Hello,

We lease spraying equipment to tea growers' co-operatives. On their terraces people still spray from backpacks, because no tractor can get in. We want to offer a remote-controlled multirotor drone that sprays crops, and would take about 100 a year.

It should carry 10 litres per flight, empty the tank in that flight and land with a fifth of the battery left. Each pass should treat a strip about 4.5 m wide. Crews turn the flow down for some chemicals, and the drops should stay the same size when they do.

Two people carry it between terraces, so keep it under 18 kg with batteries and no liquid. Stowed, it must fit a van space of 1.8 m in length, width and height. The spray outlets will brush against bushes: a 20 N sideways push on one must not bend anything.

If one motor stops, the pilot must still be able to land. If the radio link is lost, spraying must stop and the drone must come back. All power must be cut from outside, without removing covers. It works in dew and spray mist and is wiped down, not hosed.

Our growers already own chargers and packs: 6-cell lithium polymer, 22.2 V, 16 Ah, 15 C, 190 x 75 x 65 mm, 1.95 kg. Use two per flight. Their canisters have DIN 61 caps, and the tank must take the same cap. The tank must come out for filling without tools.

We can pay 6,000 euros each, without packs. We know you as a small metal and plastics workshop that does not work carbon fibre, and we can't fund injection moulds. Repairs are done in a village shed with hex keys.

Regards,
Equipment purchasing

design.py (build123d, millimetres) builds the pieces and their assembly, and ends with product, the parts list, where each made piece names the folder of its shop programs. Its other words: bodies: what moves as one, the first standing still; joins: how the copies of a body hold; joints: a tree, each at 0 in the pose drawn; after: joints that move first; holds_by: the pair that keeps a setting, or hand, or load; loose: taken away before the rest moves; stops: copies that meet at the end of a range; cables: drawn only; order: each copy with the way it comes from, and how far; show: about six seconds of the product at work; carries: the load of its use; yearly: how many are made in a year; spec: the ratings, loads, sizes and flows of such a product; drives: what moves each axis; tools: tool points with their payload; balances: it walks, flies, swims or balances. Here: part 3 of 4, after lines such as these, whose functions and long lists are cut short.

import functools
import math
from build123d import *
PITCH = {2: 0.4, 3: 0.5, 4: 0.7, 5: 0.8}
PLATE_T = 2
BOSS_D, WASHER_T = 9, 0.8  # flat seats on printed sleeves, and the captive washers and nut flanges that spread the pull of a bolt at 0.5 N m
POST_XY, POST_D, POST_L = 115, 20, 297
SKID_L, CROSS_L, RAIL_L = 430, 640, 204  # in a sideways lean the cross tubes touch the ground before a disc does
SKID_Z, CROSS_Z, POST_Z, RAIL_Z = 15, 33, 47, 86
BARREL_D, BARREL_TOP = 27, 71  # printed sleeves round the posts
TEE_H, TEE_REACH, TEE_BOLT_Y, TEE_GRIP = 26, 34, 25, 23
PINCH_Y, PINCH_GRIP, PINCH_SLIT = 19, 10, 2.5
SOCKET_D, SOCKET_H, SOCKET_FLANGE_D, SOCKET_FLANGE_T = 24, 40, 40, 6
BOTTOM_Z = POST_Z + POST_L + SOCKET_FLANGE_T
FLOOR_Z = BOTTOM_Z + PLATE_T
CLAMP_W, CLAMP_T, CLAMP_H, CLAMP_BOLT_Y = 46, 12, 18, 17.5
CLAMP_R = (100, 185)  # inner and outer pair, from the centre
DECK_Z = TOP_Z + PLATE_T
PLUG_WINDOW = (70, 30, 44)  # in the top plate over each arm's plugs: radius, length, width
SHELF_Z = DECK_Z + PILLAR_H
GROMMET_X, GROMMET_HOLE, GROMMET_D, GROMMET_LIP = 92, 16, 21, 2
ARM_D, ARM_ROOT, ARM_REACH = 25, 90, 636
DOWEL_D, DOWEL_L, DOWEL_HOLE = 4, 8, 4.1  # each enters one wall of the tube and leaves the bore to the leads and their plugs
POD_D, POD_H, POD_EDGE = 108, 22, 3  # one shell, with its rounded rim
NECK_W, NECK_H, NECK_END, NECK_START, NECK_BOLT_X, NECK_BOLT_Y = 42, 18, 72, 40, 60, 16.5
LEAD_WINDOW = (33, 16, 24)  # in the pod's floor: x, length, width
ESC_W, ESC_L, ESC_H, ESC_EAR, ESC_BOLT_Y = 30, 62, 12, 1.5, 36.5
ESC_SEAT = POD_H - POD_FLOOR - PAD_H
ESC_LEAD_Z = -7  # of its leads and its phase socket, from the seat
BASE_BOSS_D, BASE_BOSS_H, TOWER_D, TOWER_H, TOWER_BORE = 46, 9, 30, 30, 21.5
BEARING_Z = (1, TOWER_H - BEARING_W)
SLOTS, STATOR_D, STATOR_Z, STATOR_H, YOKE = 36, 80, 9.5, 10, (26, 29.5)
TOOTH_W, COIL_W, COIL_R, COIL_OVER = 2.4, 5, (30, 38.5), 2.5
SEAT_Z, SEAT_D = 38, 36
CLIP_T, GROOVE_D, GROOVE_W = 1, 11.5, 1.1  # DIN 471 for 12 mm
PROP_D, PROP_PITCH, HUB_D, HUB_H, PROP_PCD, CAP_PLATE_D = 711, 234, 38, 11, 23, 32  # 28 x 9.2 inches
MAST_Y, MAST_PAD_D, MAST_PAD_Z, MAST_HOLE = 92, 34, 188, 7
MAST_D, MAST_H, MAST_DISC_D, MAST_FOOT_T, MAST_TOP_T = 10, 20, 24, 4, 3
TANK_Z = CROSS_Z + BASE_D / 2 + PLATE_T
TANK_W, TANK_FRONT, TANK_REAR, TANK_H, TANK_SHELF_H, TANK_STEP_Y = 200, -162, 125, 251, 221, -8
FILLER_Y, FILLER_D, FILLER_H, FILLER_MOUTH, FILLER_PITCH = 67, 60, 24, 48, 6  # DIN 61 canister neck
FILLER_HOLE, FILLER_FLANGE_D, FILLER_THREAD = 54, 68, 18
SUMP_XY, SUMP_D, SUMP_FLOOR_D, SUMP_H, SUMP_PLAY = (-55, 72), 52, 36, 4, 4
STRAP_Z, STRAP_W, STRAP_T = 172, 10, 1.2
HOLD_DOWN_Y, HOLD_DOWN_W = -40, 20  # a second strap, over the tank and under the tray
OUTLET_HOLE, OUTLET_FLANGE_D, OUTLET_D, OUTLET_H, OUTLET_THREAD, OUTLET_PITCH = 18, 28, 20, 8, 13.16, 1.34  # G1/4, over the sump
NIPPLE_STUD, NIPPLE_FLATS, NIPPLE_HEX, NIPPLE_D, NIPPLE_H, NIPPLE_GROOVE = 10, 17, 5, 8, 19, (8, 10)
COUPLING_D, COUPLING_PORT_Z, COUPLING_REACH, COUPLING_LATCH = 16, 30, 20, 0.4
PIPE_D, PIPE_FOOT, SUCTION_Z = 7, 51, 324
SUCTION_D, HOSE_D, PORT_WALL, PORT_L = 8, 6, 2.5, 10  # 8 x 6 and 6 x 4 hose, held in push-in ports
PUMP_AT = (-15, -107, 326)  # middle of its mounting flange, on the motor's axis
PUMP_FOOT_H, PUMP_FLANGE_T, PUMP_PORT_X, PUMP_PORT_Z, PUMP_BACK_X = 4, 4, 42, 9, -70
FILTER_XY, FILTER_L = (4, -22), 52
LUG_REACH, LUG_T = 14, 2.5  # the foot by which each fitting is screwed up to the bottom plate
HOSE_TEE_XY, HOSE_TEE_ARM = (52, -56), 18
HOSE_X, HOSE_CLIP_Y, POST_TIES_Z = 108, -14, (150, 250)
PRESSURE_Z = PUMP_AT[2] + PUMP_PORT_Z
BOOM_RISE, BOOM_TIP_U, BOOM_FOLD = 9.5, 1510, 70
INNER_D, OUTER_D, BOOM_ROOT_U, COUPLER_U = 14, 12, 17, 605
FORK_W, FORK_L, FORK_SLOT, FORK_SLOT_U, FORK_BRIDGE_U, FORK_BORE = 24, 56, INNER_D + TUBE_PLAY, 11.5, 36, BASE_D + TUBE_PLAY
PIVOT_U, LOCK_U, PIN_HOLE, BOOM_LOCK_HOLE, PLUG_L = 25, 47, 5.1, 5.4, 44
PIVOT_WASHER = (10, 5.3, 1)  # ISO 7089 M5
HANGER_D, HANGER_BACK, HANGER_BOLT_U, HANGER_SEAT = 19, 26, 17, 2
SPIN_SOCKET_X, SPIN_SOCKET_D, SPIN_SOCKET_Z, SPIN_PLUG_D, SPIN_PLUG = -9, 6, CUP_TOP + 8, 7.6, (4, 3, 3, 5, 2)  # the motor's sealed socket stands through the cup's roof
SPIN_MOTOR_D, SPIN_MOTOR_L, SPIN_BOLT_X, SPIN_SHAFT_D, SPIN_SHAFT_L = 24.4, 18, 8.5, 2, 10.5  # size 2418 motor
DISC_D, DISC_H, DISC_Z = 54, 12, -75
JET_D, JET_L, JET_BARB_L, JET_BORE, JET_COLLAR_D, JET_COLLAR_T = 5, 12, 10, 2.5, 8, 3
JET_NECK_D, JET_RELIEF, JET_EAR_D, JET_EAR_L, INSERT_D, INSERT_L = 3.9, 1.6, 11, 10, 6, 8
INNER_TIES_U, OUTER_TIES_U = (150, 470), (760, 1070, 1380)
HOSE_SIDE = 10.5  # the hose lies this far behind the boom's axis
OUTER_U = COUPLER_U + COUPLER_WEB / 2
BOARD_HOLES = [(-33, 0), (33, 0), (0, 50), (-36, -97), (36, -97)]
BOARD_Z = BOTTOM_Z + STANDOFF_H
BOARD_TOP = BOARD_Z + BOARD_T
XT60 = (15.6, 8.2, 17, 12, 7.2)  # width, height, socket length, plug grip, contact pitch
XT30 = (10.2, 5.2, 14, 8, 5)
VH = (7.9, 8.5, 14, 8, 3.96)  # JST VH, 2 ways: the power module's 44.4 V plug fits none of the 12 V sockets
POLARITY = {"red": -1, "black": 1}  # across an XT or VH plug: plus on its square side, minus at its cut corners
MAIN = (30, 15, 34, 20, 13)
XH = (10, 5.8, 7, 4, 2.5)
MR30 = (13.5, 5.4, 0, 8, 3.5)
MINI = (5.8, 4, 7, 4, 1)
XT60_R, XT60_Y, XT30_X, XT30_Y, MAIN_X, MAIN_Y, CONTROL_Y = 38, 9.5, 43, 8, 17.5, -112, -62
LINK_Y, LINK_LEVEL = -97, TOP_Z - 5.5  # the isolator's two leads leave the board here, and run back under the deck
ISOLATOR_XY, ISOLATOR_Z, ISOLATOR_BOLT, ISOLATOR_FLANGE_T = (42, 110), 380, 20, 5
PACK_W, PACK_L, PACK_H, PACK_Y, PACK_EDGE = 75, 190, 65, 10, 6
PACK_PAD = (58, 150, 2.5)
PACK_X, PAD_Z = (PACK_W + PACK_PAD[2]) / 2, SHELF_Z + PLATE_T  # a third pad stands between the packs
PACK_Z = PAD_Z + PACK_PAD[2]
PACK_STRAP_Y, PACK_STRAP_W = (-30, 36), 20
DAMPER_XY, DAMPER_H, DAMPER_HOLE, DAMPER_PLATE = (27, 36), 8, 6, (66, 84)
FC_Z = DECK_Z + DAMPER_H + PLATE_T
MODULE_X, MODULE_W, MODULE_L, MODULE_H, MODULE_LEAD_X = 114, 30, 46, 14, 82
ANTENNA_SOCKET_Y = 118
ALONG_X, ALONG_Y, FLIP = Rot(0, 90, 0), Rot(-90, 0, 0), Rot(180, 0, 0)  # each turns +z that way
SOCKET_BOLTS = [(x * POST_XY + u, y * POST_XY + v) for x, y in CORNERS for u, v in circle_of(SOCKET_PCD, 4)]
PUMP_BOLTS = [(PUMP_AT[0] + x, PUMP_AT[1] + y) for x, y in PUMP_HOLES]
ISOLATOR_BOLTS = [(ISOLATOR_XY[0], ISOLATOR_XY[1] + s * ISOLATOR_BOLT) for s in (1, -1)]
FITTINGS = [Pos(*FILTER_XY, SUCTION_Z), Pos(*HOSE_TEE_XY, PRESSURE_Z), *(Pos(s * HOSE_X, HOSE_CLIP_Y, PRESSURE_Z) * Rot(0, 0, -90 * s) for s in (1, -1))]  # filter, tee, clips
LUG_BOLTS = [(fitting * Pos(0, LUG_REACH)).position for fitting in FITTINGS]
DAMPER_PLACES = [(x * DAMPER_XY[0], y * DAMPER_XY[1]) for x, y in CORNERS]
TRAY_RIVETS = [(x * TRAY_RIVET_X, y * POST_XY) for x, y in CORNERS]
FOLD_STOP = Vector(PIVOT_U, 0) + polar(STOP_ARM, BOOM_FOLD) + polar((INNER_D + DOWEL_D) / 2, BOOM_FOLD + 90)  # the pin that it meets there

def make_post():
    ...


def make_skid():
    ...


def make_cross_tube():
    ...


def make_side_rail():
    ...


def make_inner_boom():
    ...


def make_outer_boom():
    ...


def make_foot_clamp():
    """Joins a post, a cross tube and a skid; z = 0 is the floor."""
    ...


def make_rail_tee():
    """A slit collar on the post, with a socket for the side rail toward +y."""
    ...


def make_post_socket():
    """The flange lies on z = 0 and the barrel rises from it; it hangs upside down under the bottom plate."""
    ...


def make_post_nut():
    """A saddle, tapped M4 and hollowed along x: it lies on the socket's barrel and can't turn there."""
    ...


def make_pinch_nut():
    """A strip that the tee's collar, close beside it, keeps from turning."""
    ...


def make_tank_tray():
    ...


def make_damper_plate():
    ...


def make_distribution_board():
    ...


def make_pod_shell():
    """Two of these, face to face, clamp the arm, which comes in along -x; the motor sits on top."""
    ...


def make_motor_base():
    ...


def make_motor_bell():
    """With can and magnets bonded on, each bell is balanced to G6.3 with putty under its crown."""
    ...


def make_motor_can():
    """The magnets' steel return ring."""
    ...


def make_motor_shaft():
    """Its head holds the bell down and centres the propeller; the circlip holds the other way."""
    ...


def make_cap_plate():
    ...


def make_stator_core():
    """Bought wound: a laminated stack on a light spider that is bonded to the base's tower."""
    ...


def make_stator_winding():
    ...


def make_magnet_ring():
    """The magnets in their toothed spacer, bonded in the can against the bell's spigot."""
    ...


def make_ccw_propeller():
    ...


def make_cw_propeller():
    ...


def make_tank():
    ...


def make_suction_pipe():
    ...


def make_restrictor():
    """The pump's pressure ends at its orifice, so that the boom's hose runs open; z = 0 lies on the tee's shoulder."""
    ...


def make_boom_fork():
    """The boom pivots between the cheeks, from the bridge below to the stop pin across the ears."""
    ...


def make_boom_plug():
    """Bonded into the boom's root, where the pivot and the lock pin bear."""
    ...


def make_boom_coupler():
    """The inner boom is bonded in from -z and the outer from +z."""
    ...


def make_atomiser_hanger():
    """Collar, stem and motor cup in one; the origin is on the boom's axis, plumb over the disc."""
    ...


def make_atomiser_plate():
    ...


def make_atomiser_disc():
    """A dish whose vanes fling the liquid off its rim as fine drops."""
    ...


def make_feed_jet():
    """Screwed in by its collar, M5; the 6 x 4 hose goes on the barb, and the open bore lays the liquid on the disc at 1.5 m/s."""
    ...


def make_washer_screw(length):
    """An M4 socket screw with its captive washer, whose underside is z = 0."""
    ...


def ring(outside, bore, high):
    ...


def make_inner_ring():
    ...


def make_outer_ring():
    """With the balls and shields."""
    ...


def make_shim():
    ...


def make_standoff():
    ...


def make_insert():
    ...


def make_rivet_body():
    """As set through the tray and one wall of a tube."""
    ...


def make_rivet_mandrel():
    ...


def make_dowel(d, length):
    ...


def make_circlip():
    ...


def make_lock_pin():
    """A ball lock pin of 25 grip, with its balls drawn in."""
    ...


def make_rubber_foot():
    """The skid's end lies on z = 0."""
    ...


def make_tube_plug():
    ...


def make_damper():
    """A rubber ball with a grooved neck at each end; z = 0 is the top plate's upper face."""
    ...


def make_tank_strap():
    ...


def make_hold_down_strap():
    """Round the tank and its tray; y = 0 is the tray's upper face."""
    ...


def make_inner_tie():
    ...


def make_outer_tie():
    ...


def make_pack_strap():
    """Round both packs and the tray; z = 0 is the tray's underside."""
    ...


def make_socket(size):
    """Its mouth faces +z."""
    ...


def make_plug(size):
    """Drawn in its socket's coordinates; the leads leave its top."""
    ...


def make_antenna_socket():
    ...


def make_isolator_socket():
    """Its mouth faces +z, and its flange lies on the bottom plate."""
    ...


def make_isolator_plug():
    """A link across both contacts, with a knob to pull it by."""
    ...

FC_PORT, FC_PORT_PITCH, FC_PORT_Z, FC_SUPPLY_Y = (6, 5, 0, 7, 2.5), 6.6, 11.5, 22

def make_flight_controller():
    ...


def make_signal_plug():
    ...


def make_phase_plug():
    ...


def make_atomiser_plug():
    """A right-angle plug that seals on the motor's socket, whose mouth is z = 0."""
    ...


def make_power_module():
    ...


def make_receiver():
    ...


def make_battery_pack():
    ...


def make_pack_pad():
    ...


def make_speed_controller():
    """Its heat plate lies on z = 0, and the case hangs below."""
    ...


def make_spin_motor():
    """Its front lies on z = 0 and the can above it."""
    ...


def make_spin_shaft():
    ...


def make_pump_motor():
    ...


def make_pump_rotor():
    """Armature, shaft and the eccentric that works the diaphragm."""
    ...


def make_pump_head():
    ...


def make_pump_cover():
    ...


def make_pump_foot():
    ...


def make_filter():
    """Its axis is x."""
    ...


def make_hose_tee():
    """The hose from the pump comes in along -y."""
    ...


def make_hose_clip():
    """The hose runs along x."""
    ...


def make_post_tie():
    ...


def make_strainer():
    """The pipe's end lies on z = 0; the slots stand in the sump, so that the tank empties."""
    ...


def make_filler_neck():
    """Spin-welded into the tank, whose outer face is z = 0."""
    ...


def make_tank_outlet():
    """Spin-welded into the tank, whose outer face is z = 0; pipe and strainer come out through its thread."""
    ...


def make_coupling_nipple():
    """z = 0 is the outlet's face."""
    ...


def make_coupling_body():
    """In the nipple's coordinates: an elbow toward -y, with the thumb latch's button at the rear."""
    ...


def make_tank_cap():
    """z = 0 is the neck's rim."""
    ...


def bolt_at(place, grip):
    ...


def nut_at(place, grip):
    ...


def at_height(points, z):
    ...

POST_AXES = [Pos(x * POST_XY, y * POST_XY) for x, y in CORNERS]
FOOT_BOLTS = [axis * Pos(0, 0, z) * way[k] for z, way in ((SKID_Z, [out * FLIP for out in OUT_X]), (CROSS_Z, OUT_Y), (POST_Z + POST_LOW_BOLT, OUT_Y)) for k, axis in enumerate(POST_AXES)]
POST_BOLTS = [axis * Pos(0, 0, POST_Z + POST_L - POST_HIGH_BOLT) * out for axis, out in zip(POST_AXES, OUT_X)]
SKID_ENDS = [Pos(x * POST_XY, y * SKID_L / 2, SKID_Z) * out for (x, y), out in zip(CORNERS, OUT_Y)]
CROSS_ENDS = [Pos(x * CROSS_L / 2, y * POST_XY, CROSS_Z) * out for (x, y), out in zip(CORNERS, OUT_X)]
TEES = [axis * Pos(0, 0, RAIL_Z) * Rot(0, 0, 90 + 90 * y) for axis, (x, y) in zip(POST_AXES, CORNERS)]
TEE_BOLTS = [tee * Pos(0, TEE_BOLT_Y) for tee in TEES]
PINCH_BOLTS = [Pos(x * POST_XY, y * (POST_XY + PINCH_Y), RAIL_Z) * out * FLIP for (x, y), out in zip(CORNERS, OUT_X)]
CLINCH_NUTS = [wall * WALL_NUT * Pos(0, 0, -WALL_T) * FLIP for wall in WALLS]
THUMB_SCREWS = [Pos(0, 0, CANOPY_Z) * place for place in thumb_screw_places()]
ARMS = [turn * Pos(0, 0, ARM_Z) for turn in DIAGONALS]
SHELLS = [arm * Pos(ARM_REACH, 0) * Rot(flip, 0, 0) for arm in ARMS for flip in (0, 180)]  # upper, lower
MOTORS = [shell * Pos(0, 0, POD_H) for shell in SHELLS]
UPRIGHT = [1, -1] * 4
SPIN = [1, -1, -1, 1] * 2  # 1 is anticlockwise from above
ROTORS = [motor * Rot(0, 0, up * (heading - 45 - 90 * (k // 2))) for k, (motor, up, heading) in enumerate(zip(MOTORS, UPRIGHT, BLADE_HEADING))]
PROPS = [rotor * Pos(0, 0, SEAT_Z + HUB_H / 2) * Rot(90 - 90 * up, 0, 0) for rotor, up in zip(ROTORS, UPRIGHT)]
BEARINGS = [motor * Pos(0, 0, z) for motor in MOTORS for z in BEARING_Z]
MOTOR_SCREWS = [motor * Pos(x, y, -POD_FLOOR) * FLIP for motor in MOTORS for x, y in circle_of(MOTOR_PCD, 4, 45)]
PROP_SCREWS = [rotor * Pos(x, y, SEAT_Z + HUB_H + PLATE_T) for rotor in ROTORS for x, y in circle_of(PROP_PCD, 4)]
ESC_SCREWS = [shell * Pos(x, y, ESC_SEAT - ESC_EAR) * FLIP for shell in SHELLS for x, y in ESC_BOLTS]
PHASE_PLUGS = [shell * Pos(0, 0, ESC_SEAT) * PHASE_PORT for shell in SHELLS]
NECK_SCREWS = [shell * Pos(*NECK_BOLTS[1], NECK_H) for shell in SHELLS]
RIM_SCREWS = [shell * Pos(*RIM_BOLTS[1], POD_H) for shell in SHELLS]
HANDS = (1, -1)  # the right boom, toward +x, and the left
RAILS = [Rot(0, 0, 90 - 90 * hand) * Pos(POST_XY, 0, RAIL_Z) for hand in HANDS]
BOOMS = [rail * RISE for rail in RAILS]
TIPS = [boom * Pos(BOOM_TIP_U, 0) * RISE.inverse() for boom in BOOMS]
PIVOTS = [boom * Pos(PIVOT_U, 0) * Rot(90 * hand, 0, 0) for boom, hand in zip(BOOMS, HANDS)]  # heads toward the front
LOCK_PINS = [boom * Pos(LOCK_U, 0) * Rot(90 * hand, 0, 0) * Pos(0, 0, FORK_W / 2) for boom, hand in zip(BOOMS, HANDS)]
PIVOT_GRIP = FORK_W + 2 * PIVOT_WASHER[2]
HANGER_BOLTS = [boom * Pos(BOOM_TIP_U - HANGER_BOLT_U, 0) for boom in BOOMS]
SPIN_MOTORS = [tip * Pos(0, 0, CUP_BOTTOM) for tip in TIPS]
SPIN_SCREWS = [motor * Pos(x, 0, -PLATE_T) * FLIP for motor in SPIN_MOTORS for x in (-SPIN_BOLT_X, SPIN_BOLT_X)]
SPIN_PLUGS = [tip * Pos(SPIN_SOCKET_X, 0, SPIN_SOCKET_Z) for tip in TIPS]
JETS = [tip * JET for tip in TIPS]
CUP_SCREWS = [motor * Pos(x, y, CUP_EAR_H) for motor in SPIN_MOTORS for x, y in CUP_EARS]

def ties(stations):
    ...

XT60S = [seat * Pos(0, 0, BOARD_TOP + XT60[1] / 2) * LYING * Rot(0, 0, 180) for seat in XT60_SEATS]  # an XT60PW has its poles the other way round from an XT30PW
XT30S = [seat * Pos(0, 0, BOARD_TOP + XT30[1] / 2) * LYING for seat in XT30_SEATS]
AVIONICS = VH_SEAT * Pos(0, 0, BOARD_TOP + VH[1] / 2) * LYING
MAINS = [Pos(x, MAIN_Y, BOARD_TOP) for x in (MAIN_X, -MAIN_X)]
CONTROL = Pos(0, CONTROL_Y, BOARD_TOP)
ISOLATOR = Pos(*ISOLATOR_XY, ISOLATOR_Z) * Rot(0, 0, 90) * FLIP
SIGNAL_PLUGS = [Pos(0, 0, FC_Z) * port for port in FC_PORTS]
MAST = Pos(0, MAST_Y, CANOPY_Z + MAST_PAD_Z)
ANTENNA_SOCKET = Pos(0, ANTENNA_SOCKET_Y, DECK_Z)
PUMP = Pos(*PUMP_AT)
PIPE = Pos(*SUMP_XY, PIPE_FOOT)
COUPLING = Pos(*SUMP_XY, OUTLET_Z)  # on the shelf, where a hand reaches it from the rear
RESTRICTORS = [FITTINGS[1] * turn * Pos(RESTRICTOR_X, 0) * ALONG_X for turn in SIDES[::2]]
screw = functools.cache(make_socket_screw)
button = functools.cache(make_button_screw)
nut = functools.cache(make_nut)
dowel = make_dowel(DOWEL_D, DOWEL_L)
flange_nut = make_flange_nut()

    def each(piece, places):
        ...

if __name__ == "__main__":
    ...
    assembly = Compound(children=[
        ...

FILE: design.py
        *each(dowel, [arm * Pos(CLAMP_R[0], 0, -CLAMP_H) for arm in ARMS]),  # Root dowel
        *each(dowel, [shell * Pos(-NECK_BOLT_X, 0, NECK_H - DOWEL_L) for shell in SHELLS]),  # Pod dowel
        *each(make_pod_shell(), SHELLS),  # Pod shell
        *each(screw(4, 30), NECK_SCREWS),  # Neck screw
        *each(screw(3, 30), RIM_SCREWS),  # Rim screw
        *each(make_speed_controller(), [shell * Pos(0, 0, ESC_SEAT) for shell in SHELLS]),  # Speed controller
        *each(button(3, 6), ESC_SCREWS),  # Controller screw
        *each(make_phase_plug(), PHASE_PLUGS),  # Phase plug
        *each(make_motor_base(), MOTORS),  # Motor base
        *each(button(4, 10), MOTOR_SCREWS),  # Motor screw
        *each(make_stator_core(), MOTORS),  # Stator core
        *each(make_stator_winding(), MOTORS),  # Stator winding
        *each(make_outer_ring(), BEARINGS),  # Bearing outer ring
        *each(make_inner_ring(), BEARINGS),  # Bearing inner ring
        *each(make_motor_shaft(), ROTORS),  # Motor shaft
        *each(make_shim(), [rotor * Pos(0, 0, TOWER_H) for rotor in ROTORS]),  # Shim
        *each(make_circlip(), [rotor * Pos(0, 0, BEARING_Z[0] - CLIP_T) for rotor in ROTORS]),  # Circlip
        *each(make_motor_bell(), ROTORS),  # Motor bell
        *each(make_motor_can(), ROTORS),  # Motor can
        *each(make_magnet_ring(), ROTORS),  # Magnet ring
        *each(make_ccw_propeller(), [prop for prop, spin in zip(PROPS, SPIN) if spin > 0]),  # CCW propeller
        *each(make_cw_propeller(), [prop for prop, spin in zip(PROPS, SPIN) if spin < 0]),  # CW propeller
        *each(make_cap_plate(), [rotor * Pos(0, 0, SEAT_Z + HUB_H) for rotor in ROTORS]),  # Cap plate
        *each(screw(3, 20), PROP_SCREWS),  # Propeller screw

        *each(make_post_socket(), [axis * Pos(0, 0, BOTTOM_Z) * FLIP for axis in POST_AXES]),  # Post socket
        *each(button(3, 8), at_height(SOCKET_BOLTS, FLOOR_Z)),  # Socket screw
        *each(make_post(), [axis * Pos(0, 0, POST_Z) for axis in POST_AXES]),  # Post
        *each(screw(4, 30), [bolt_at(p, SOCKET_D) for p in POST_BOLTS]),  # Post bolt
        *each(make_post_nut(), [nut_at(p, SOCKET_D) for p in POST_BOLTS]),  # Post nut
        *each(make_foot_clamp(), POST_AXES),  # Foot clamp
        *each(make_washer_screw(35), [bolt_at(p, BARREL_D) for p in FOOT_BOLTS]),  # Foot bolt
        *each(flange_nut, [nut_at(p, BARREL_D) for p in FOOT_BOLTS]),  # Foot nut
        *each(make_skid(), [Pos(x, -SKID_L / 2, SKID_Z) * ALONG_Y for x in (POST_XY, -POST_XY)]),  # Skid
        *each(make_rubber_foot(), SKID_ENDS),  # Rubber foot
        *each(make_cross_tube(), [Pos(-CROSS_L / 2, y, CROSS_Z) * ALONG_X for y in (POST_XY, -POST_XY)]),  # Cross tube
        *each(make_tube_plug(), CROSS_ENDS),  # Tube plug
        Pos(0, 0, TANK_Z - PLATE_T) * make_tank_tray(),  # Tank tray-1
        *each(make_rivet_body(), at_height(TRAY_RIVETS, TANK_Z)),  # Tray rivet
        *each(make_rivet_mandrel(), at_height(TRAY_RIVETS, TANK_Z)),  # Rivet mandrel
        *each(make_side_rail(), [rail * Pos(0, -RAIL_L / 2) * ALONG_Y for rail in RAILS]),  # Side rail
        *each(make_rail_tee(), TEES),  # Rail tee
        *each(make_washer_screw(35), [bolt_at(p, TEE_GRIP) for p in TEE_BOLTS]),  # Rail bolt
        *each(flange_nut, [nut_at(p, TEE_GRIP) for p in TEE_BOLTS]),  # Rail nut
        *each(make_washer_screw(16), [bolt_at(p, PINCH_GRIP) for p in PINCH_BOLTS]),  # Pinch bolt
        *each(make_pinch_nut(), [nut_at(p, PINCH_GRIP) for p in PINCH_BOLTS]),  # Pinch nut

        Pos(0, 0, TANK_Z) * make_tank(),  # Tank-1
        Pos(0, FILLER_Y, TANK_Z + TANK_SHELF_H) * make_filler_neck(),  # Filler neck-1
        Pos(0, FILLER_Y, TANK_Z + TANK_SHELF_H + FILLER_H) * make_tank_cap(),  # Tank cap-1
        Pos(0, 0, STRAP_Z) * make_tank_strap(),  # Tank strap-1
        Pos(0, HOLD_DOWN_Y, TANK_Z) * Rot(90, 0, 0) * make_hold_down_strap(),  # Hold-down strap-1
        COUPLING * Pos(0, 0, -OUTLET_H) * make_tank_outlet(),  # Tank outlet-1
        COUPLING * make_coupling_nipple(),  # Coupling nipple-1
        COUPLING * make_coupling_body(),  # Coupling body-1
        PIPE * make_suction_pipe(),  # Suction pipe-1
        PIPE * make_strainer(),  # Strainer-1
        FITTINGS[0] * make_filter(),  # Filter-1
        FITTINGS[1] * make_hose_tee(),  # Hose tee-1
        *each(make_restrictor(), RESTRICTORS),  # Restrictor
        *each(make_hose_clip(), FITTINGS[2:]),  # Hose clip
        *each(make_post_tie(), [axis * Pos(0, 0, z) * Rot(0, 0, 180) for axis in POST_AXES[:2] for z in POST_TIES_Z]),  # Post tie
        *each(button(3, 6), [p * FLIP for p in at_height(LUG_BOLTS, BOTTOM_Z - LUG_T)]),  # Lug screw
        PUMP * make_pump_motor(),  # Pump motor-1
        PUMP * make_pump_rotor(),  # Pump rotor-1
        PUMP * make_pump_head(),  # Pump head-1
        PUMP * make_pump_cover(),  # Pump cover-1
        *each(make_pump_foot(), at_height(PUMP_BOLTS, BOTTOM_Z - PUMP_FOOT_H)),  # Pump foot
        *each(screw(3, 12), [p * FLIP for p in at_height(PUMP_BOLTS, BOTTOM_Z - PUMP_FOOT_H - PUMP_FLANGE_T)]),  # Pump screw

        *each(make_boom_fork(), BOOMS),  # Boom fork
        *each(make_dowel(DOWEL_D, FORK_W), [boom * Pos(FOLD_STOP.X, -FORK_W / 2, FOLD_STOP.Y) * ALONG_Y for boom in BOOMS]),  # Stop pin
        *each(screw(4, 30), [bolt_at(p, FORK_W) for p in BOOMS]),  # Fork bolt
        *each(nut(4), [nut_at(p, FORK_W) for p in BOOMS]),  # Fork nut
        *each(screw(5, 35), [bolt_at(p, PIVOT_GRIP) for p in PIVOTS]),  # Pivot bolt
        *each(ring(*PIVOT_WASHER), [at(p, FORK_W) for p in PIVOTS for at in (bolt_at, nut_at)]),  # Pivot washer
        *each(nut(5), [nut_at(p, PIVOT_GRIP) for p in PIVOTS]),  # Pivot nut
        *each(make_lock_pin(), LOCK_PINS),  # Lock pin
        *each(make_inner_boom(), [boom * Pos(BOOM_ROOT_U, 0) * ALONG_X for boom in BOOMS]),  # Inner boom
        *each(make_boom_plug(), [boom * Pos(BOOM_ROOT_U, 0) * ALONG_X for boom in BOOMS]),  # Boom plug
        *each(make_boom_coupler(), [boom * Pos(COUPLER_U, 0) * ALONG_X for boom in BOOMS]),  # Boom coupler
        *each(make_outer_boom(), [boom * Pos(OUTER_U, 0) * ALONG_X for boom in BOOMS]),  # Outer boom
        *each(screw(3, 25), [bolt_at(p, HANGER_D) for p in HANGER_BOLTS]),  # Hanger bolt
        *each(nut(3), [nut_at(p, HANGER_D) for p in HANGER_BOLTS]),  # Hanger nut
        *each(make_inner_tie(), ties(INNER_TIES_U)),  # Inner tie
        *each(make_outer_tie(), ties(OUTER_TIES_U)),  # Outer tie
        *each(make_atomiser_hanger(), TIPS),  # Atomiser hanger
        *each(make_atomiser_plate(), [motor * Pos(0, 0, -PLATE_T) for motor in SPIN_MOTORS]),  # Atomiser plate
        *each(screw(2, 10), CUP_SCREWS),  # Cup screw
        *each(make_spin_motor(), SPIN_MOTORS),  # Atomiser motor
        *each(make_spin_shaft(), SPIN_MOTORS),  # Atomiser shaft
        *each(button(2, 4), SPIN_SCREWS),  # Atomiser screw
        *each(make_atomiser_plug(), SPIN_PLUGS),  # Atomiser plug
        *each(make_atomiser_disc(), [tip * Pos(0, 0, DISC_Z) for tip in TIPS]),  # Atomiser disc
        *each(make_insert(), JETS),  # Jet insert
        *each(make_feed_jet(), JETS),  # Feed jet

        Pos(0, 0, BOARD_Z) * make_distribution_board(),  # Distribution board-1
        *each(make_standoff(), at_height(BOARD_HOLES, BOTTOM_Z)),  # Standoff
        *each(button(3, 8), at_height(BOARD_HOLES, BOARD_TOP)),  # Board screw
        *each(make_socket(XT60), XT60S),  # Motor socket
        *each(make_plug(XT60), XT60S),  # Motor plug
        *each(make_socket(XT30), XT30S),  # Auxiliary socket
        *each(make_plug(XT30), XT30S),  # Auxiliary plug
        AVIONICS * make_socket(VH),  # Avionics socket-1
        AVIONICS * make_plug(VH),  # Avionics plug-1
        *each(make_socket(MAIN), MAINS),  # Battery socket
        *each(make_plug(MAIN), MAINS),  # Battery plug
        ISOLATOR * make_isolator_socket(),  # Isolator socket-1
        ISOLATOR * make_isolator_plug(),  # Isolator plug-1
        *each(button(3, 6), [p * FLIP for p in at_height(ISOLATOR_BOLTS, BOTTOM_Z)]),  # Isolator screw
        CONTROL * make_socket(XH),  # Control socket-1
        CONTROL * make_plug(XH),  # Control plug-1
        ANTENNA_SOCKET * make_antenna_socket(),  # Antenna socket-1
        ANTENNA_SOCKET * make_plug(MINI),  # Antenna plug-1
        *each(make_damper(), at_height(DAMPER_PLACES, DECK_Z)),  # Damper
        Pos(0, 0, DECK_Z + DAMPER_H) * make_damper_plate(),  # Damper plate-1
        Pos(0, 0, FC_Z) * make_flight_controller(),  # Flight controller-1
        *each(make_signal_plug(), SIGNAL_PLUGS),  # Signal plug
        Pos(MODULE_X, 0, DECK_Z) * make_power_module(),  # Power module-1
        Pos(-MODULE_X, 0, DECK_Z) * make_receiver(),  # Receiver-1
        *each(make_pack_pad(), [*(Pos(s * PACK_X, PACK_Y, PAD_Z) for s in (1, -1)), Pos(-PACK_PAD[2] / 2, PACK_Y, PACK_Z + PACK_H / 2) * ALONG_X]),  # Pack pad
        *each(make_battery_pack(), [Pos(s * PACK_X, PACK_Y, PACK_Z) for s in (1, -1)]),  # Battery pack
        *each(make_pack_strap(), [Pos(0, y, SHELF_Z) for y in PACK_STRAP_Y]),  # Pack strap
    ])


# ---------------------------------------------------------------- cables and hoses
# Rails
#   44.4 V: two 6S 16 Ah packs, good for 240 A, put in series by the isolator's link; 64 A hovering, 208 A for seconds; 8 AWG leads.
#           As on other multirotors, this rail has no fuse and the packs no cut-off: either would bring the machine down.
#           In flight the power module watches the voltage; the charger watches cells and temperature at each pack's balance socket.
#   12 V:   two fused 5 A converters on the distribution board. One feeds the pump alone, 2 A and 4 A at the peak;
#           the other feeds the gate driver and both atomisers, 0.8 A and 2 A at the peak.
#   5 V:    power module, 3 A, fed from the board through a fuse and a JST VH plug; flight controller, receiver and antenna.
# Loads
#   Rotor motors 1 to 8, 26 A peak: a 60 A speed controller each, in the pod; three 16 AWG phase leads from its MR30 to the winding,
#           a 14 AWG pair through the arm to its XT60 on the board, and a signal lead to the flight controller.
#   Pump and atomisers: low-side switches on the board, an XT30 each, and a sealed plug at each boom's tip;
#           the control lead brings PWM for the pump, ramped at each start, and on and off for the discs.
#   Sensors: gyros, accelerometers and barometer in the flight controller; satellite receiver and compass in the antenna.
#   Failsafe: on loss of signal or low voltage the rotors keep running. The flight controller stops pump and discs, hovers,
#           then returns and lands by the satellite receiver; without a fix it lands where it is.
#   Stop: only the pilot's deliberate motor cut ends the speed controllers' pulses. Pulling the isolator's plug, outside under the
#           rear of the bottom plate, cuts all power; it is out while canopy, packs or tank are handled, and goes in last. No brakes.
def xyz(v):
    return [round(c, 3) for c in v]


def spot(place, *point):
    return (place * Pos(*point)).position


def way(place):
    return place.z_axis.direction


def run(body, points, radius):
    """Places and headings along straight runs whose corners are rounded."""
    points = [Vector(p) for p in points]
    marks = [(points[0], points[1] - points[0])]
    for a, b, c in zip(points, points[1:], points[2:]):
        into, out = (b - a).normalized(), (c - b).normalized()
        reach = max(2, radius * math.tan(math.radians(into.get_angle(out)) / 2))
        marks += [(b - into * reach, into), (b + out * reach, out)]
    marks.append((points[-1], points[-1] - points[-2]))
    marks = [m for m, following in zip(marks, marks[1:]) if (m[0] - following[0]).length > 1] + marks[-1:]
    return [[body, xyz(at), xyz(heading.normalized())] for at, heading in marks]


def lead(d, colour, points):
    return {"d": d, "finish": f"{colour} rubber", "through": run("frame", points, 3.4 * d)}

def rotor_leads(k):
    """Supply pair, signal lead and three phases of motor k."""
    arm, up, shell, plug = ARMS[k // 2], UPRIGHT[k], SHELLS[k], XT60S[k]
    inlet, level = ARM_REACH - ESC_W / 2, up * (ESC_SEAT + ESC_LEAD_Z)
    mouth = ARM_REACH - NECK_START
    leads = []
    lanes = [(up * 8.2, -1), (up * 4.5, -5)]  # y and z in the tube, of plus and minus at the controller's end
    for (colour, pole), entry, (y, z) in zip(POLARITY.items(), lanes[::up], lanes):
        start = spot(plug, pole * XT60[4] / 2, 0, XT60[2] + XT60[3])
        crossing = [((ARM_ROOT + mouth) / 2, -2.8, 0.3)] if up < 0 and colour == "red" else []  # the lower controller lies upside down, so its pair changes sides in the tube
        leads.append(lead(3.5, colour, [start, start + way(plug) * 4, *(spot(arm, *p) for p in (
            (ARM_ROOT - 4, *entry), *crossing, (mouth + 3, y, z), (inlet - 6, y, level), (inlet, y, level)))]))
    pin = spot(SIGNAL_PLUGS[k], 0, 0, FC_PORT[3])
    riser = spot(arm, PLUG_WINDOW[0] + 4, up * 5.5, 5)
    leads.append(lead(2.2, "white", [pin, pin + way(SIGNAL_PLUGS[k]) * 12, (riser.X, riser.Y, pin.Z), riser, *(spot(arm, *p) for p in (
        (mouth + 3, up * 5.5, 5), (inlet - 6, up * 12, level), (inlet, up * 12, level)))]))
    for y, colour in ((-MR30[4], "red"), (0, "black"), (MR30[4], "red")):
        leads.append(lead(2.5, colour, [spot(shell, *p) for p in (
            (ESC_W / 2 + MR30[3], y, abs(level)), (LEAD_WINDOW[0] + 1, y, abs(level)), (LEAD_WINDOW[0] + 1, y, POD_H + STATOR_Z - COIL_OVER))]))
    return leads


def pack_leads(plug):
    tops = [spot(plug, pole * MAIN[4] / 2, 0, MAIN[2] + MAIN[3]) for pole in (1, -1)]
    level, front = PACK_Z + PACK_H / 2, PACK_Y - PACK_L / 2
    return [lead(6.5, colour, [top, (top.X, top.Y, level), (top.X, front, level)]) for top, colour in zip(tops, ("red", "black"))]


def isolator_lead(pole):
    """From one pack's inner pole on the board, back under the deck and down to the isolator's socket."""
    x, end = pole * MAIN[4] / 2, spot(ISOLATOR, -pole * MAIN[4] / 2, -MAIN[1] / 2, MAIN[2] / 3)
    return lead(6.5, "red" if pole < 0 else "black", [(x, LINK_Y, BOARD_TOP), (x, LINK_Y, LINK_LEVEL), (x, 36, LINK_LEVEL), (x, 74, end.Z), (x, end.Y, end.Z), end])


def boom_lines(k):
    """The hose and the atomiser's two leads, down the rear post, past the hinge and along the boom."""
    hand, boom, tip, body = HANDS[k], BOOMS[k], TIPS[k], ("right boom", "left boom")[k]
    beside, behind, under = hand * HOSE_X, POST_XY - POST_D / 2 - 5, PRESSURE_Z - HOSE_D
    start, down = Vector(*HOSE_TEE_XY, PRESSURE_Z) + (hand * HOSE_TEE_ARM, 0, 0), hand * (POST_XY - 2)

    def along(y, w):
        """Stations (u, y, w) beside the boom, with room for the coupler."""
        return [spot(boom, u, hand * (y + out), w) for u, out in ((125, 0), (COUPLER_U - 75, 0), (COUPLER_U - 30, 5), (COUPLER_U + 30, 5), (COUPLER_U + 75, 0), (BOOM_TIP_U - 105, 0))]

    jet, barb = JETS[k], JET_COLLAR_T + JET_BARB_L
    hose = run("frame", [start, (beside, start.Y, PRESSURE_Z), (beside, 60, PRESSURE_Z), (down, behind, PRESSURE_Z - 45), (down, behind, RAIL_Z + 34),
                         (beside, 34, RAIL_Z + 24), spot(boom, PIVOT_U, hand * 34, 16)], 21)
    hose += run(body, [spot(boom, 90, hand * 24, 4), *along(HOSE_SIDE, 1.4), spot(jet, 0, hand * 7, barb + 27), spot(jet, 0, 0, barb + 8), spot(jet, 0, 0, barb)], 21)
    lines = [{"d": HOSE_D, "finish": "clear", "through": hose}]
    for pole in (1, -1):
        plug, x, y = spot(XT30S[2 * k], pole * hand * XT30[4] / 2, 0, XT30[2] + XT30[3]), hand * (POST_XY + 3), behind + pole
        wire = run("frame", [plug, (hand * GROMMET_X, 1.5 * pole, plug.Z), (hand * GROMMET_X, 1.5 * pole, under), (x, 30, under + pole), (x, 60, under + pole),
                             (x, y, PRESSURE_Z - 45), (x, y, RAIL_Z + 30 - pole), (x, 28 + pole, RAIL_Z + 20 - pole), spot(boom, PIVOT_U, hand * (28 + pole), 12)], 6)
        wire += run(body, [spot(boom, 90, hand * (20 + pole), -2), *along(HOSE_SIDE + 0.9 * pole, -2.8), spot(tip, -44, hand * (HOSE_SIDE + 2 + pole), -14),
                           *(spot(SPIN_PLUGS[k], x, hand * pole, SPIN_PLUG[3] / 2) for x in (-16, 0.2 - SPIN_PLUG_D / 2))], 6)
        lines.append({"d": 1.6, "finish": "black rubber", "through": wire})
    return lines


def pump_lines():
    inlet, outlet = spot(PUMP, PUMP_PORT_X, 0, -PUMP_PORT_Z), spot(PUMP, PUMP_PORT_X, 0, PUMP_PORT_Z)
    tail, (x, y), turn, back = spot(COUPLING, 0, -COUPLING_REACH, COUPLING_PORT_Z), FILTER_XY, 75, PUMP_BACK_X + 10
    hoses = [(SUCTION_D, [tail, tail - (0, 10, 0), (tail.X, y, SUCTION_Z), (x - FILTER_L / 2, y, SUCTION_Z)]),
             (SUCTION_D, [(x + FILTER_L / 2, y, SUCTION_Z), (turn, y, SUCTION_Z), (turn, inlet.Y, inlet.Z), inlet]),
             (HOSE_D, [outlet, (HOSE_TEE_XY[0], outlet.Y, outlet.Z), (HOSE_TEE_XY[0], HOSE_TEE_XY[1] - HOSE_TEE_ARM, outlet.Z)])]
    lines = [{"d": d, "finish": "clear", "through": run("frame", points, 3.4 * d)} for d, points in hoses]
    for colour, pole in POLARITY.items():
        plug, x = spot(XT30S[1], pole * XT30[4] / 2, 0, XT30[2] + XT30[3]), 3 - GROMMET_X
        lines.append(lead(2, colour, [plug, (x, -1.5 * pole, plug.Z), (x, -1.5 * pole, PUMP_AT[2] + 1.5 * pole), spot(PUMP, back + 2 * pole, 58, 0), spot(PUMP, back + 2 * pole, 18, 0)]))
    return lines


def avionics_leads():
    plug, control, level = spot(AVIONICS, 0, 0, VH[2] + VH[3]), spot(CONTROL, 0, 0, XH[2] + XH[3]), DECK_Z + MODULE_H - 4
    *modules, front, rear = (spot(place, 0, 0, FC_PORT[3]) for place in SIGNAL_PLUGS[8:])
    side, socket = MODULE_X - MODULE_W / 2, spot(ANTENNA_SOCKET, 0, -MINI[1] / 2, MINI[2] / 2)
    over, swing = PACK_Z + PACK_H + 8, 45  # the antenna's slack lies over the packs, so that the canopy lifts clear before it is unplugged
    return [
        *(lead(2, colour, [plug + (0, y, 0), (MODULE_LEAD_X, plug.Y + y, plug.Z), (MODULE_LEAD_X, plug.Y + y, level), (side, plug.Y + y, level)])
          for colour, pole in POLARITY.items() for y in [pole * VH[4] / 2]),
        *(lead(3, "black", [(s * side, 18, level), (s * (side - 20), 18, level), pin + (s * 18, 0, 0), pin]) for s, pin in zip((1, -1), modules)),  # power module, receiver
        lead(3, "white", [control, (0, CONTROL_Y, front.Z), front]),
        lead(3, "black", [socket, socket - (0, 30, 0), rear + (0, 20, 0), rear]),
        lead(3, "black", [spot(MAST, 0, 0, MAST_H), (0, MAST_Y, over + 5), (-swing, MAST_Y - swing, over), (-swing, -swing, over), (swing, -swing, over), (swing, MAST_Y - swing, over),
                          (0, ANTENNA_SOCKET_Y, over - 3), spot(ANTENNA_SOCKET, 0, 0, MINI[2] + MINI[3])]),
    ]


# ---------------------------------------------------------------- order of assembly
UP, DOWN = (0, 0, 1), (0, 0, -1)


def names(piece, *numbers):
    return [f"{piece}-{n}" for n in numbers]


def some(piece, k, count):
    """The k-th set of count copies."""
    return names(piece, *range(k * count + 1, (k + 1) * count + 1))


def put(copies, coming=UP, travel=60):
    return {"put": [copies] if isinstance(copies, str) else copies, "from": xyz(coming), "travel": travel}


def one_by_one(piece, places, travel=45, sign=1, first=1):
    return [put(f"{piece}-{n}", way(place) * sign, travel) for n, place in enumerate(places, first)]


def bolts(kind, places, first=1):
    return one_by_one(f"{kind} bolt", places, first=first) + one_by_one(f"{kind} nut", places, 12, -1, first)


def wound(*copies):
    return [{"put": [copy], "in_place": "wound"} for copy in copies]


def motor_steps(k):
    n, out = k + 1, way(MOTORS[k])
    rings = [[f"Bearing outer ring-{b}", f"Bearing inner ring-{b}"] for b in (2 * k + 1, 2 * k + 2)]
    return [
        {"group": f"bell {n}", "steps": [{"put": [f"Motor bell-{n}"]}, put(f"Motor can-{n}", -out), put(f"Magnet ring-{n}", -out), put(f"Motor shaft-{n}", out), put(f"Shim-{n}", -out)]},
        {"group": f"motor {n}", "steps": [{"put": [f"Motor base-{n}"]}, put(rings[0], -out), put(rings[1], out), put([f"Stator core-{n}", f"Stator winding-{n}"], out),
                                          put(f"@bell {n}", out), put(f"Circlip-{n}", -out)]},
        {"group": f"shell {n}", "steps": [{"put": [f"Pod shell-{n}"]}, put(f"Pod dowel-{n}", out, 12), put(f"@motor {n}", out), put(some("Motor screw", k, 4), -out),
                                          put(f"Speed controller-{n}", -out), put(some("Controller screw", k, 2), -out), put(f"Phase plug-{n}", way(PHASE_PLUGS[k]), 8)]},
    ]


def arm_steps(k):
    upper, lower, out = 2 * k + 1, 2 * k + 2, ARMS[k].x_axis.direction
    return [*motor_steps(2 * k), *motor_steps(2 * k + 1),
            {"group": f"tube {k + 1}", "steps": [{"put": [f"Arm tube-{k + 1}"]}, put(f"Arm bush-{upper}", -out), put(f"Arm bush-{lower}", out)]},
            {"group": f"arm {k + 1}", "steps": [{"put": [f"@shell {lower}"]}, put(f"@tube {k + 1}"), put(f"@shell {upper}"),
                                                put([f"Neck screw-{upper}", f"Rim screw-{upper}"]), put([f"Neck screw-{lower}", f"Rim screw-{lower}"], DOWN)]}]


def rail_steps(k):
    n, tees = k + 1, ((1, 4), (2, 3))[k]
    return [{"group": f"fork {n}", "steps": [{"put": [f"Boom fork-{n}"]}, put(f"Stop pin-{n}", (0, 1, 0), 30)]}, {"group": f"rail {n}", "steps": [
        {"put": [f"Side rail-{n}"]}, put(f"@fork {n}", (0, 1, 0), 130), *bolts("Fork", [BOOMS[k]], n), put(f"Rail tee-{tees[0]}", (0, 1, 0)), put(f"Rail tee-{tees[1]}", (0, -1, 0)),
        put(names("Rail bolt", *tees)), put(names("Rail nut", *tees), DOWN)]}, put(f"@rail {n}", UP, POST_L)]


def boom_steps(k):
    n, out, up, across = k + 1, BOOMS[k].x_axis.direction, way(BOOMS[k]), way(PIVOTS[k])
    return [
        {"group": f"spinner {n}", "steps": [{"put": [f"Atomiser plate-{n}"]}, put([f"Atomiser motor-{n}", f"Atomiser shaft-{n}"]), put(some("Atomiser screw", k, 2), DOWN),
                                            put(f"Atomiser disc-{n}", DOWN)]},
        {"group": f"atomiser {n}", "steps": [{"put": [f"Atomiser hanger-{n}"]}, put(f"Jet insert-{n}", way(JETS[k])), put(f"Feed jet-{n}", way(JETS[k])),
                                             put(f"@spinner {n}", DOWN), put(some("Cup screw", k, 2))]},
        {"group": f"boom {n}", "steps": [{"put": [f"Inner boom-{n}"]}, put(f"Boom plug-{n}", -out), put(f"Boom coupler-{n}", out), put(f"Outer boom-{n}", out),
                                         put(f"@atomiser {n}", out), put(f"Hanger bolt-{n}", up), put(f"Hanger nut-{n}", -up, 10)]},
        put(f"@boom {n}", out, 45), put(f"Pivot washer-{2 * n - 1}", across, 10), put(f"Pivot bolt-{n}", across, 45), put(f"Pivot washer-{2 * n}", -across, 12), put(f"Pivot nut-{n}", -across, 12),
        put(f"Lock pin-{n}", across, 35), {"put": [f"Atomiser plug-{n}"], "path": [[0, 0, SPIN_PLUG[2] + 0.5], [0, 25, 0]]}, *wound(*some("Inner tie", k, 2), *some("Outer tie", k, 3)),
    ]


PUMP_UNIT = ["Pump motor-1", "Pump rotor-1", "Pump head-1", "Pump cover-1"]
ORDER = [
    {"put": some("Foot clamp", 0, 4)}, put(some("Skid", 0, 2), (0, 1, 0), SKID_L), put(some("Cross tube", 0, 2), (1, 0, 0), CROSS_L), put(some("Post", 0, 4)),
    *bolts("Foot", FOOT_BOLTS), *one_by_one("Rubber foot", SKID_ENDS), *one_by_one("Tube plug", CROSS_ENDS),
    put("Tank tray-1", UP, 330), *(put([f"Tray rivet-{n}", f"Rivet mandrel-{n}"]) for n in range(1, 5)),
    *rail_steps(0), *rail_steps(1), *bolts("Pinch", PINCH_BOLTS),
    {"group": "board", "steps": [{"put": ["Distribution board-1"]}, put(some("Motor socket", 0, 8)), put(some("Auxiliary socket", 0, 3)), put("Avionics socket-1"), put(some("Battery socket", 0, 2)), put("Control socket-1")]},
    *({"group": f"wall {k + 1}", "steps": [{"put": [f"Splash wall-{k + 1}"]}, put(f"Clinch nut-{k + 1}", way(CLINCH_NUTS[k]), 10), put(names("Clinch nut", 2 * k + 13, 2 * k + 14), UP, 10)]} for k in range(4)),
    *(step for k in range(4) for step in arm_steps(k)),
    {"group": "deck", "steps": [{"put": ["Top plate-1"]}, put(some("Plate grommet", 1, 2)), put(some("Damper", 0, 4)), put("Damper plate-1"), put("Flight controller-1"),
                                put(["Power module-1", "Receiver-1", "Antenna socket-1"])]},
    {"group": "tray", "steps": [{"put": ["Battery tray-1"]}, put(some("Pack pad", 0, 2))]},
    {"group": "tee", "steps": [{"put": ["Hose tee-1"]}, *one_by_one("Restrictor", RESTRICTORS, 20)]},
    *({"group": f"clamp {k + 1}", "steps": [{"put": [f"Arm clamp-{2 * k + 1}"]}, put(f"Root dowel-{k + 1}", DOWN, 12)]} for k in range(4)),
    {"group": "airframe", "steps": [
        {"put": ["Bottom plate-1"]}, put(some("Standoff", 0, 5), DOWN), put(names("Clinch nut", *range(5, 13))), put(some("Plate grommet", 0, 2)), put(some("Post socket", 0, 4), DOWN), put(some("Socket screw", 0, 16)),
        put(some("Pump foot", 0, 4), DOWN), put(PUMP_UNIT, DOWN), put(some("Pump screw", 0, 4), DOWN), put(["Filter-1", *some("Hose clip", 0, 2)], DOWN), put("@tee", DOWN), put(some("Lug screw", 0, 4), DOWN),
        put("Isolator socket-1"), put(some("Isolator screw", 0, 2), DOWN),
        *(put(f"@wall {n}") for n in range(1, 5)), put(some("Wall screw", 0, 8), DOWN),
        put("@board"), put(some("Board screw", 0, 5)), *one_by_one("Motor plug", XT60S, 9), *one_by_one("Auxiliary plug", XT30S, 8), put("Avionics plug-1", way(AVIONICS), 8), put("Control plug-1"),
        *(put(f"@clamp {n}") for n in range(1, 5)), put(names("Arm clamp", 2, 4, 6, 8)), *(put(f"@arm {n}") for n in range(1, 5)), put(some("Clamp cap", 0, 8)), put(some("Clamp bolt", 0, 16), DOWN, 100),
        put("@deck"), put(some("Deck screw", 0, 12)), *one_by_one("Signal plug", SIGNAL_PLUGS, 10), put(some("Pillar", 0, 4)), put("@tray"), put(some("Pillar screw", 0, 4))]},
    put("@airframe"), *bolts("Post", POST_BOLTS),
    {"group": "pipe", "steps": [{"put": ["Suction pipe-1"]}, put("Coupling nipple-1"), put("Strainer-1", DOWN)]},
    {"group": "tank", "steps": [{"put": ["Tank-1"]}, put(["Filler neck-1", "Tank outlet-1"]), put("@pipe", UP, 270), put("Tank cap-1")]},
    {"put": ["@tank"], "path": [[0, 0, SUMP_H + 0.5], [0, -330, 0]]}, *wound("Tank strap-1", "Hold-down strap-1"), put("Coupling body-1", UP, 18),
    *boom_steps(0), *boom_steps(1), *wound(*some("Post tie", 0, 4)),
    {"group": "pack", "steps": [{"put": ["Battery pack-1"]}, put("Pack pad-3", (-1, 0, 0))]},
    put("@pack"), put("Battery pack-2"), *wound(*some("Pack strap", 0, 2)), put([*some("Battery plug", 0, 2), "Antenna plug-1"]),
    {"group": "mast", "steps": [{"put": ["Antenna mast-1"]}, put("Mast pin-1", DOWN, 20), put("Mast pin-2", UP, 20)]},
    {"group": "canopy", "steps": [{"put": ["Canopy-1"]}, put("@mast"), put(some("Mast washer", 0, 2), DOWN), put(some("Mast screw", 0, 2), DOWN), put("Antenna-1")]},
    put("@canopy", UP, 170), *one_by_one("Thumb screw", THUMB_SCREWS, 15),
]
PROP_NAMES = [f"{'CCW' if spin > 0 else 'CW'} propeller-{SPIN[:k + 1].count(spin)}" for k, spin in enumerate(SPIN)]
ORDER += [put(copies, way(MOTORS[k]), 30) for k in range(8) for copies in (PROP_NAMES[k], f"Cap plate-{k + 1}", some("Propeller screw", k, 4))]
ORDER.append(put("Isolator plug-1", DOWN, 20))


# ---------------------------------------------------------------- product
def made(name, material, finish, **more):
    return {name: {"folder": name.lower().replace(" ", "_"), "material": material, "finish": finish, **more}}


def bought(name, what, material, finish, grams, **more):
    return {name: {"bought": what, "material": material, "finish": finish, "grams": grams, **more}}


def tapped(d, points, start, end):
    return [{"male": False, "d": d, "pitch": PITCH[d], "from": [*xyz(p), start], "to": [*xyz(p), end]} for p in points]


def washer_screw(name, length, grams):
    return bought(name, f"socket screw M4 x {length} with captive washer {BOSS_D} x {WASHER_T}, A2", "stainless steel 304", "stainless steel", grams,
                  threads=[{"male": True, "d": 4, "pitch": PITCH[4], "from": [0, 0, 0], "to": [0, 0, WASHER_T - length]}])


def flange_lock_nut(name):
    return bought(name, "flange nut M4 with nylon ring, A2", "stainless steel 304", "stainless steel", 1.4, threads=tapped(4, [(0, 0)], 0, 5 + WASHER_T))


def pairs(first, second, how, count, each=1):
    """Joins each copy of the first piece to its copy of the second; each copies of the first share one."""
    return [[f"{first}-{n + 1}", f"{second}-{n // each + 1}", how] for n in range(count)]


ALU, STRONG_ALU, BLACK, GOLD, NYLON = "aluminium 6061-T6", "aluminium 7075-T6", "black anodised", "#c9a23a anodised", "black plastic"
MOTOR_KIT = "frameless outer-rotor brushless motor 8010, 36N42P, 100 rpm/V, 44.4 V, 26 A peak"
PUMP_NAME = "DC motor diaphragm pump 12 V 24 W, 2.5 L/min, with push-in ports and a built-in bypass valve that opens at 0.35 MPa"
RIVET_NAME = "aluminium blind rivet 3.2 x 6 with dome head, set in a grip of 3.3"
SPIN_MOTOR = "sealed brushless DC motor 2418, IP67, with built-in driver, socket, shaft seal and knurled shaft, 12 V 5 W, 7000 rpm"
STANDARD = {  # screws in tapped metal and in clinch nuts take medium threadlocker; the bought lock nuts have a nylon ring
    "ISO4762 M4x30": ["Clamp bolt", "Post bolt", "Neck screw", "Fork bolt"], "ISO4762 M4x40": ["Pillar screw"], "ISO4762 M5x35": ["Pivot bolt"],
    "ISO4762 M3x30": ["Rim screw"], "ISO4762 M3x25": ["Hanger bolt"], "ISO4762 M3x20": ["Propeller screw"], "ISO4762 M3x12": ["Pump screw"], "ISO4762 M2x10": ["Cup screw"],
    "ISO7380 M4x10": ["Motor screw"], "ISO7380 M4x8": ["Deck screw"], "ISO7380 M3x6": ["Controller screw", "Lug screw", "Isolator screw", "Mast screw"],
    "ISO7380 M3x8": ["Wall screw", "Socket screw", "Board screw"], "ISO7045 M2x4": ["Atomiser screw"], "ISO7089 M5": ["Pivot washer"],
    "ISO10511 M3": ["Hanger nut"], "ISO10511 M4": ["Fork nut"], "ISO7040 M5": ["Pivot nut"],
    "ISO2338 2x6": ["Mast pin"], "ISO2338 4x8": ["Pod dowel", "Root dowel"], "ISO2338 4x24": ["Stop pin"],
    "CLINCH M3": ["Clinch nut"], "STANDOFF M3x8": ["Standoff"],
}
PIECES = {
    **made("Bottom plate", ALU, BLACK), **made("Top plate", ALU, BLACK), **made("Battery tray", ALU, BLACK), **made("Damper plate", ALU, BLACK), **made("Tank tray", ALU, BLACK),
    **made("Cap plate", ALU, BLACK), **made("Splash wall", "aluminium 5052-H32", BLACK), **made("Arm clamp", ALU, BLACK),
    **made("Clamp cap", ALU, BLACK), **made("Post nut", ALU, BLACK), **made("Pinch nut", ALU, BLACK),
    **made("Canopy", "ABS", "#3f62dc paint"),
    **made("Antenna mast", ALU, BLACK),
    **made("Arm tube", STRONG_ALU, BLACK), **made("Post", ALU, BLACK), **made("Skid", ALU, BLACK), **made("Cross tube", ALU, BLACK), **made("Side rail", STRONG_ALU, BLACK),
    **made("Inner boom", STRONG_ALU, BLACK), **made("Outer boom", STRONG_ALU, BLACK), **made("Pod shell", ALU, BLACK), **made("Post socket", ALU, BLACK),
    **made("Motor base", ALU, GOLD), **made("Motor bell", ALU, GOLD), **made("Motor can", "mild steel S235", "black paint"), **made("Motor shaft", "stainless steel 303", "stainless steel"),
    **made("Foot clamp", "PA12", NYLON), **made("Rail tee", "PA12", NYLON), **made("Atomiser hanger", "PA12", NYLON),
    **made("Atomiser disc", "PA12", "white plastic"),
    **made("Tank", "HDPE", "white plastic"),
    **made("Suction pipe", "stainless steel 304", "stainless steel"), **made("Boom fork", ALU, BLACK), **made("Boom plug", ALU, BLACK), **made("Boom coupler", ALU, BLACK),
    **made("Atomiser plate", "stainless steel 304", "stainless steel"), **made("Restrictor", "stainless steel 303", "stainless steel"),
    **made("Feed jet", "stainless steel 303", "stainless steel", threads=[{"male": True, "d": JET_D, "pitch": PITCH[5], "from": [0, 0, -JET_L], "to": [0, 0, -JET_RELIEF]}]),
    **made("Distribution board", "FR4", "black"),
    **{name: {"bought": size, "finish": "stainless steel"} for size, kinds in STANDARD.items() for name in kinds},
    "Jet insert": {"bought": "INSERT M5x8"}, "Bearing outer ring": {"bought": "BEARING 6901"}, "Bearing inner ring": {"bought": "BEARING 6901"},
    **washer_screw("Foot bolt", 35, 4.8), **washer_screw("Rail bolt", 35, 4.8), **washer_screw("Pinch bolt", 16, 2.9),
    **flange_lock_nut("Foot nut"), **flange_lock_nut("Rail nut"),
    **bought("Shim", "shim ring 12 x 18 x 0.5, steel, DIN 988", "steel", "steel", 0.555),
    **bought("Circlip", "shaft circlip DIN 471 12 x 1, groove 11.5 x 1.1", "spring steel", "blackened spring steel", 0.496, flexible=True),
    **bought("Thumb screw", "knurled thumb screw M3 x 8, with collar and nylon locking patch, head 12 x 7.5", "stainless steel 303", "stainless steel", 3.6,
             threads=[{"male": True, "d": 3, "pitch": PITCH[3], "from": [0, 0, 0], "to": [0, 0, -8]}]),
    **bought("Pillar", "round spacer 8 x 4.5 x 30, aluminium", "aluminium", "aluminium", 2.8),
    **bought("Mast washer", "large washer M3, 9 x 3.2 x 0.8, A2", "stainless steel 304", "stainless steel", 0.35),
    **bought("Tray rivet", RIVET_NAME, "aluminium AlMg3.5", "aluminium", 0.16), **bought("Rivet mandrel", RIVET_NAME, "mild steel", "zinc steel", 0.18),
    **bought("Lock pin", "ball lock pin 5 x 25, stainless", "stainless steel 304", "stainless steel", 11),
    **bought("Stator core", MOTOR_KIT, "laminated silicon steel on an aluminium spider", "steel", 105),
    **bought("Stator winding", MOTOR_KIT, "varnished copper wire", "copper", 52),
    **bought("Magnet ring", MOTOR_KIT, "neodymium magnets", "nickel", 44),
    **bought("CCW propeller", "carbon propeller 28 x 9.2, anticlockwise", "carbon fibre on a foam core", "black plastic", 88),
    **bought("CW propeller", "carbon propeller 28 x 9.2, clockwise", "carbon fibre on a foam core", "black plastic", 88),
    **bought("Speed controller", "potted sensorless brushless speed controller, 12S, 60 A, with MR30 phase socket", "aluminium", "#c0202c anodised", 55),
    **bought("Battery pack", "lithium polymer flight pack 6S, 22.2 V, 16 Ah, 15 C, with balance socket and thermistor for the charger", "lithium polymer cells", "dark grey plastic", 1950),
    **bought("Pack strap", "hook-and-loop battery strap 20 x 500", "fabric", "black fabric", 9, flexible=True),
    **bought("Flight controller", "multirotor flight controller with gyros, accelerometers and barometer, 5 V 2 W", "aluminium", "dark grey anodised", 70),
    **bought("Power module", "power module, 44.4 V to 5 V 3 A, with voltage sensing", "aluminium", BLACK, 35),
    **bought("Receiver", "2.4 GHz radio receiver, 5 V 0.3 W, two aerials", "ABS", NYLON, 18),
    **bought("Antenna", "satellite receiver with compass, 5 V 0.3 W", "ABS", "white plastic", 27),
    **bought("Damper", "vibration damper ball for 6 mm holes", "silicone", "blue rubber", 1),
    **bought("Motor socket", "XT60PW board socket, 60 A", "PA6", "yellow plastic", 4), **bought("Motor plug", "XT60 plug, 60 A", "PA6", "yellow plastic", 3.5),
    **bought("Auxiliary socket", "XT30PW board socket, 15 A", "PA6", "yellow plastic", 1.5), **bought("Auxiliary plug", "XT30 plug, 15 A", "PA6", "yellow plastic", 1),
    **bought("Avionics socket", "JST VH side-entry board socket, 2 ways, 10 A", "PA6", "white plastic", 0.8), **bought("Avionics plug", "JST VH latching plug, 2 ways, 10 A", "PA6", "white plastic", 0.8),
    **bought("Battery socket", "two-pole anti-spark board socket, 8 mm contacts, 110 A, 300 A peak", "PA6", "yellow plastic", 22),
    **bought("Battery plug", "two-pole anti-spark plug, 8 mm contacts, 110 A, 300 A peak", "PA6", "yellow plastic", 18),
    **bought("Isolator socket", "two-pole anti-spark panel socket, 8 mm contacts, 110 A, 300 A peak, with two M3 inserts", "PA6", NYLON, 26,
             threads=tapped(3, [(-ISOLATOR_BOLT, 0), (ISOLATOR_BOLT, 0)], ISOLATOR_Z - FLOOR_Z, ISOLATOR_Z - FLOOR_Z - ISOLATOR_FLANGE_T)),
    **bought("Isolator plug", "latching anti-spark link plug, 8 mm contacts, 110 A, 300 A peak", "PA6", NYLON, 22),
    **bought("Phase plug", "MR30 plug, 3 ways, 15 A, 30 A peak", "PA6", "yellow plastic", 1.2),
    **bought("Atomiser plug", "sealed right-angle plug, 2 ways, 3 A, IP67", "PA6", NYLON, 0.6),
    **bought("Control socket", "JST XH board socket, 3 ways", "PA6", "white plastic", 0.3), **bought("Control plug", "JST XH plug, 3 ways", "PA6", "white plastic", 0.3),
    **bought("Signal plug", "keyed signal plug, 4 ways, pitch 1.25", "PA6", NYLON, 0.3),
    **bought("Antenna socket", "keyed in-line socket, 4 ways, with adhesive foot", "PA6", NYLON, 0.6), **bought("Antenna plug", "keyed in-line plug, 4 ways", "PA6", NYLON, 0.4),
    **bought("Plate grommet", "rubber grommet for a 16 mm hole, 16 x 12, 2 mm panel", "rubber EPDM", "black rubber", 1.3),
    **bought("Rubber foot", "rubber skid cap, 30 across, for 16 mm tube", "rubber EPDM", "black rubber", 17),
    **bought("Tube plug", "tube end plug or cap, plug for tube dia. 16 x 1-2", "polyethylene", NYLON, 1, flexible=True),
    **bought("Filler neck", "spin-weld filler neck DIN 61", "HDPE", "white plastic", 25,
             threads=[{"male": True, "d": FILLER_D, "pitch": FILLER_PITCH, "from": [0, 0, FILLER_H], "to": [0, 0, 3]}]),
    **bought("Tank cap", "vented canister cap DIN 61 with its gasket", "PP", "#3f62dc plastic", 25,
             threads=[{"male": False, "d": FILLER_D, "pitch": FILLER_PITCH, "from": [0, 0, 0], "to": [0, 0, -FILLER_THREAD]}]),
    **bought("Tank strap", "webbing strap 10 x 1200 with cam buckle", "fabric", "white fabric", 14, flexible=True),
    **bought("Hold-down strap", "webbing strap 20 x 1000 with cam buckle", "fabric", "white fabric", 20, flexible=True),
    **bought("Tank outlet", "spin-weld tank boss G1/4", "HDPE", "white plastic", 2.5,
             threads=[{"male": False, "d": OUTLET_THREAD, "pitch": OUTLET_PITCH, "from": [0, 0, OUTLET_H], "to": [0, 0, -4]}]),
    **bought("Coupling nipple", "valved quick-coupling nipple G1/4 with FKM seals and a push-in port for a 7 mm dip pipe", "PP", "white plastic", 3,
             threads=[{"male": True, "d": OUTLET_THREAD, "pitch": OUTLET_PITCH, "from": [0, 0, 0], "to": [0, 0, -NIPPLE_STUD]}]),
    **bought("Coupling body", "valved quick-coupling elbow with thumb latch, FKM seals and a push-in port for 8 mm hose", "PP", "white plastic", 8),
    **bought("Inner tie", "cable tie 2.5 x 100, nylon, 80 N", "PA6", NYLON, 0.25, flexible=True),
    **bought("Outer tie", "cable tie 2.5 x 100, nylon, 80 N", "PA6", NYLON, 0.25, flexible=True),
    **bought("Post tie", "cable tie 2.5 x 140, nylon, 80 N", "PA6", NYLON, 0.35, flexible=True),
    **bought("Arm bush", "snap bush for a 25 x 1 tube", "polyethylene", NYLON, 0.4, flexible=True),
    **bought("Pack pad", "self-adhesive non-slip battery pad 58 x 150 x 2.5", "foam", "black foam", 3),
    **bought("Hose clip", "stand-off clip for 6 mm hose", "PA6", NYLON, 1.1),
    **bought("Strainer", "push-on slotted suction strainer for 7 mm pipe", "TPE", "black rubber", 0.8),
    **bought("Filter", "in-line filter, 80 mesh, with push-in ports for 8 mm hose and mounting lug", "PP", "white plastic", 9),
    **bought("Hose tee", "push-in tee for 6 mm hose, with anti-drip valves and mounting lug", "acetal (POM)", NYLON, 8),
    **bought("Pump motor", PUMP_NAME, "steel", "black paint", 105), **bought("Pump rotor", PUMP_NAME, "steel and copper", "copper", 60),
    **bought("Pump head", PUMP_NAME, "PA6-GF30", NYLON, 60), **bought("Pump cover", PUMP_NAME, "PA6-GF30", "#b0142c plastic", 12),
    **bought("Pump foot", "rubber mount 10 x 3.4 x 4 with a steel sleeve", "rubber EPDM", "black rubber", 0.6),
    **bought("Atomiser motor", SPIN_MOTOR, "steel", "zinc steel", 30, threads=tapped(2, [(-SPIN_BOLT_X, 0), (SPIN_BOLT_X, 0)], 0, 3)),
    **bought("Atomiser shaft", SPIN_MOTOR, "steel", "steel", 0.4),
}
ROTOR_NAMES = [f"{level} rotor {k + 1}" for k in range(4) for level in ("upper", "lower")]
SIDE_NAMES = ("right", "left")
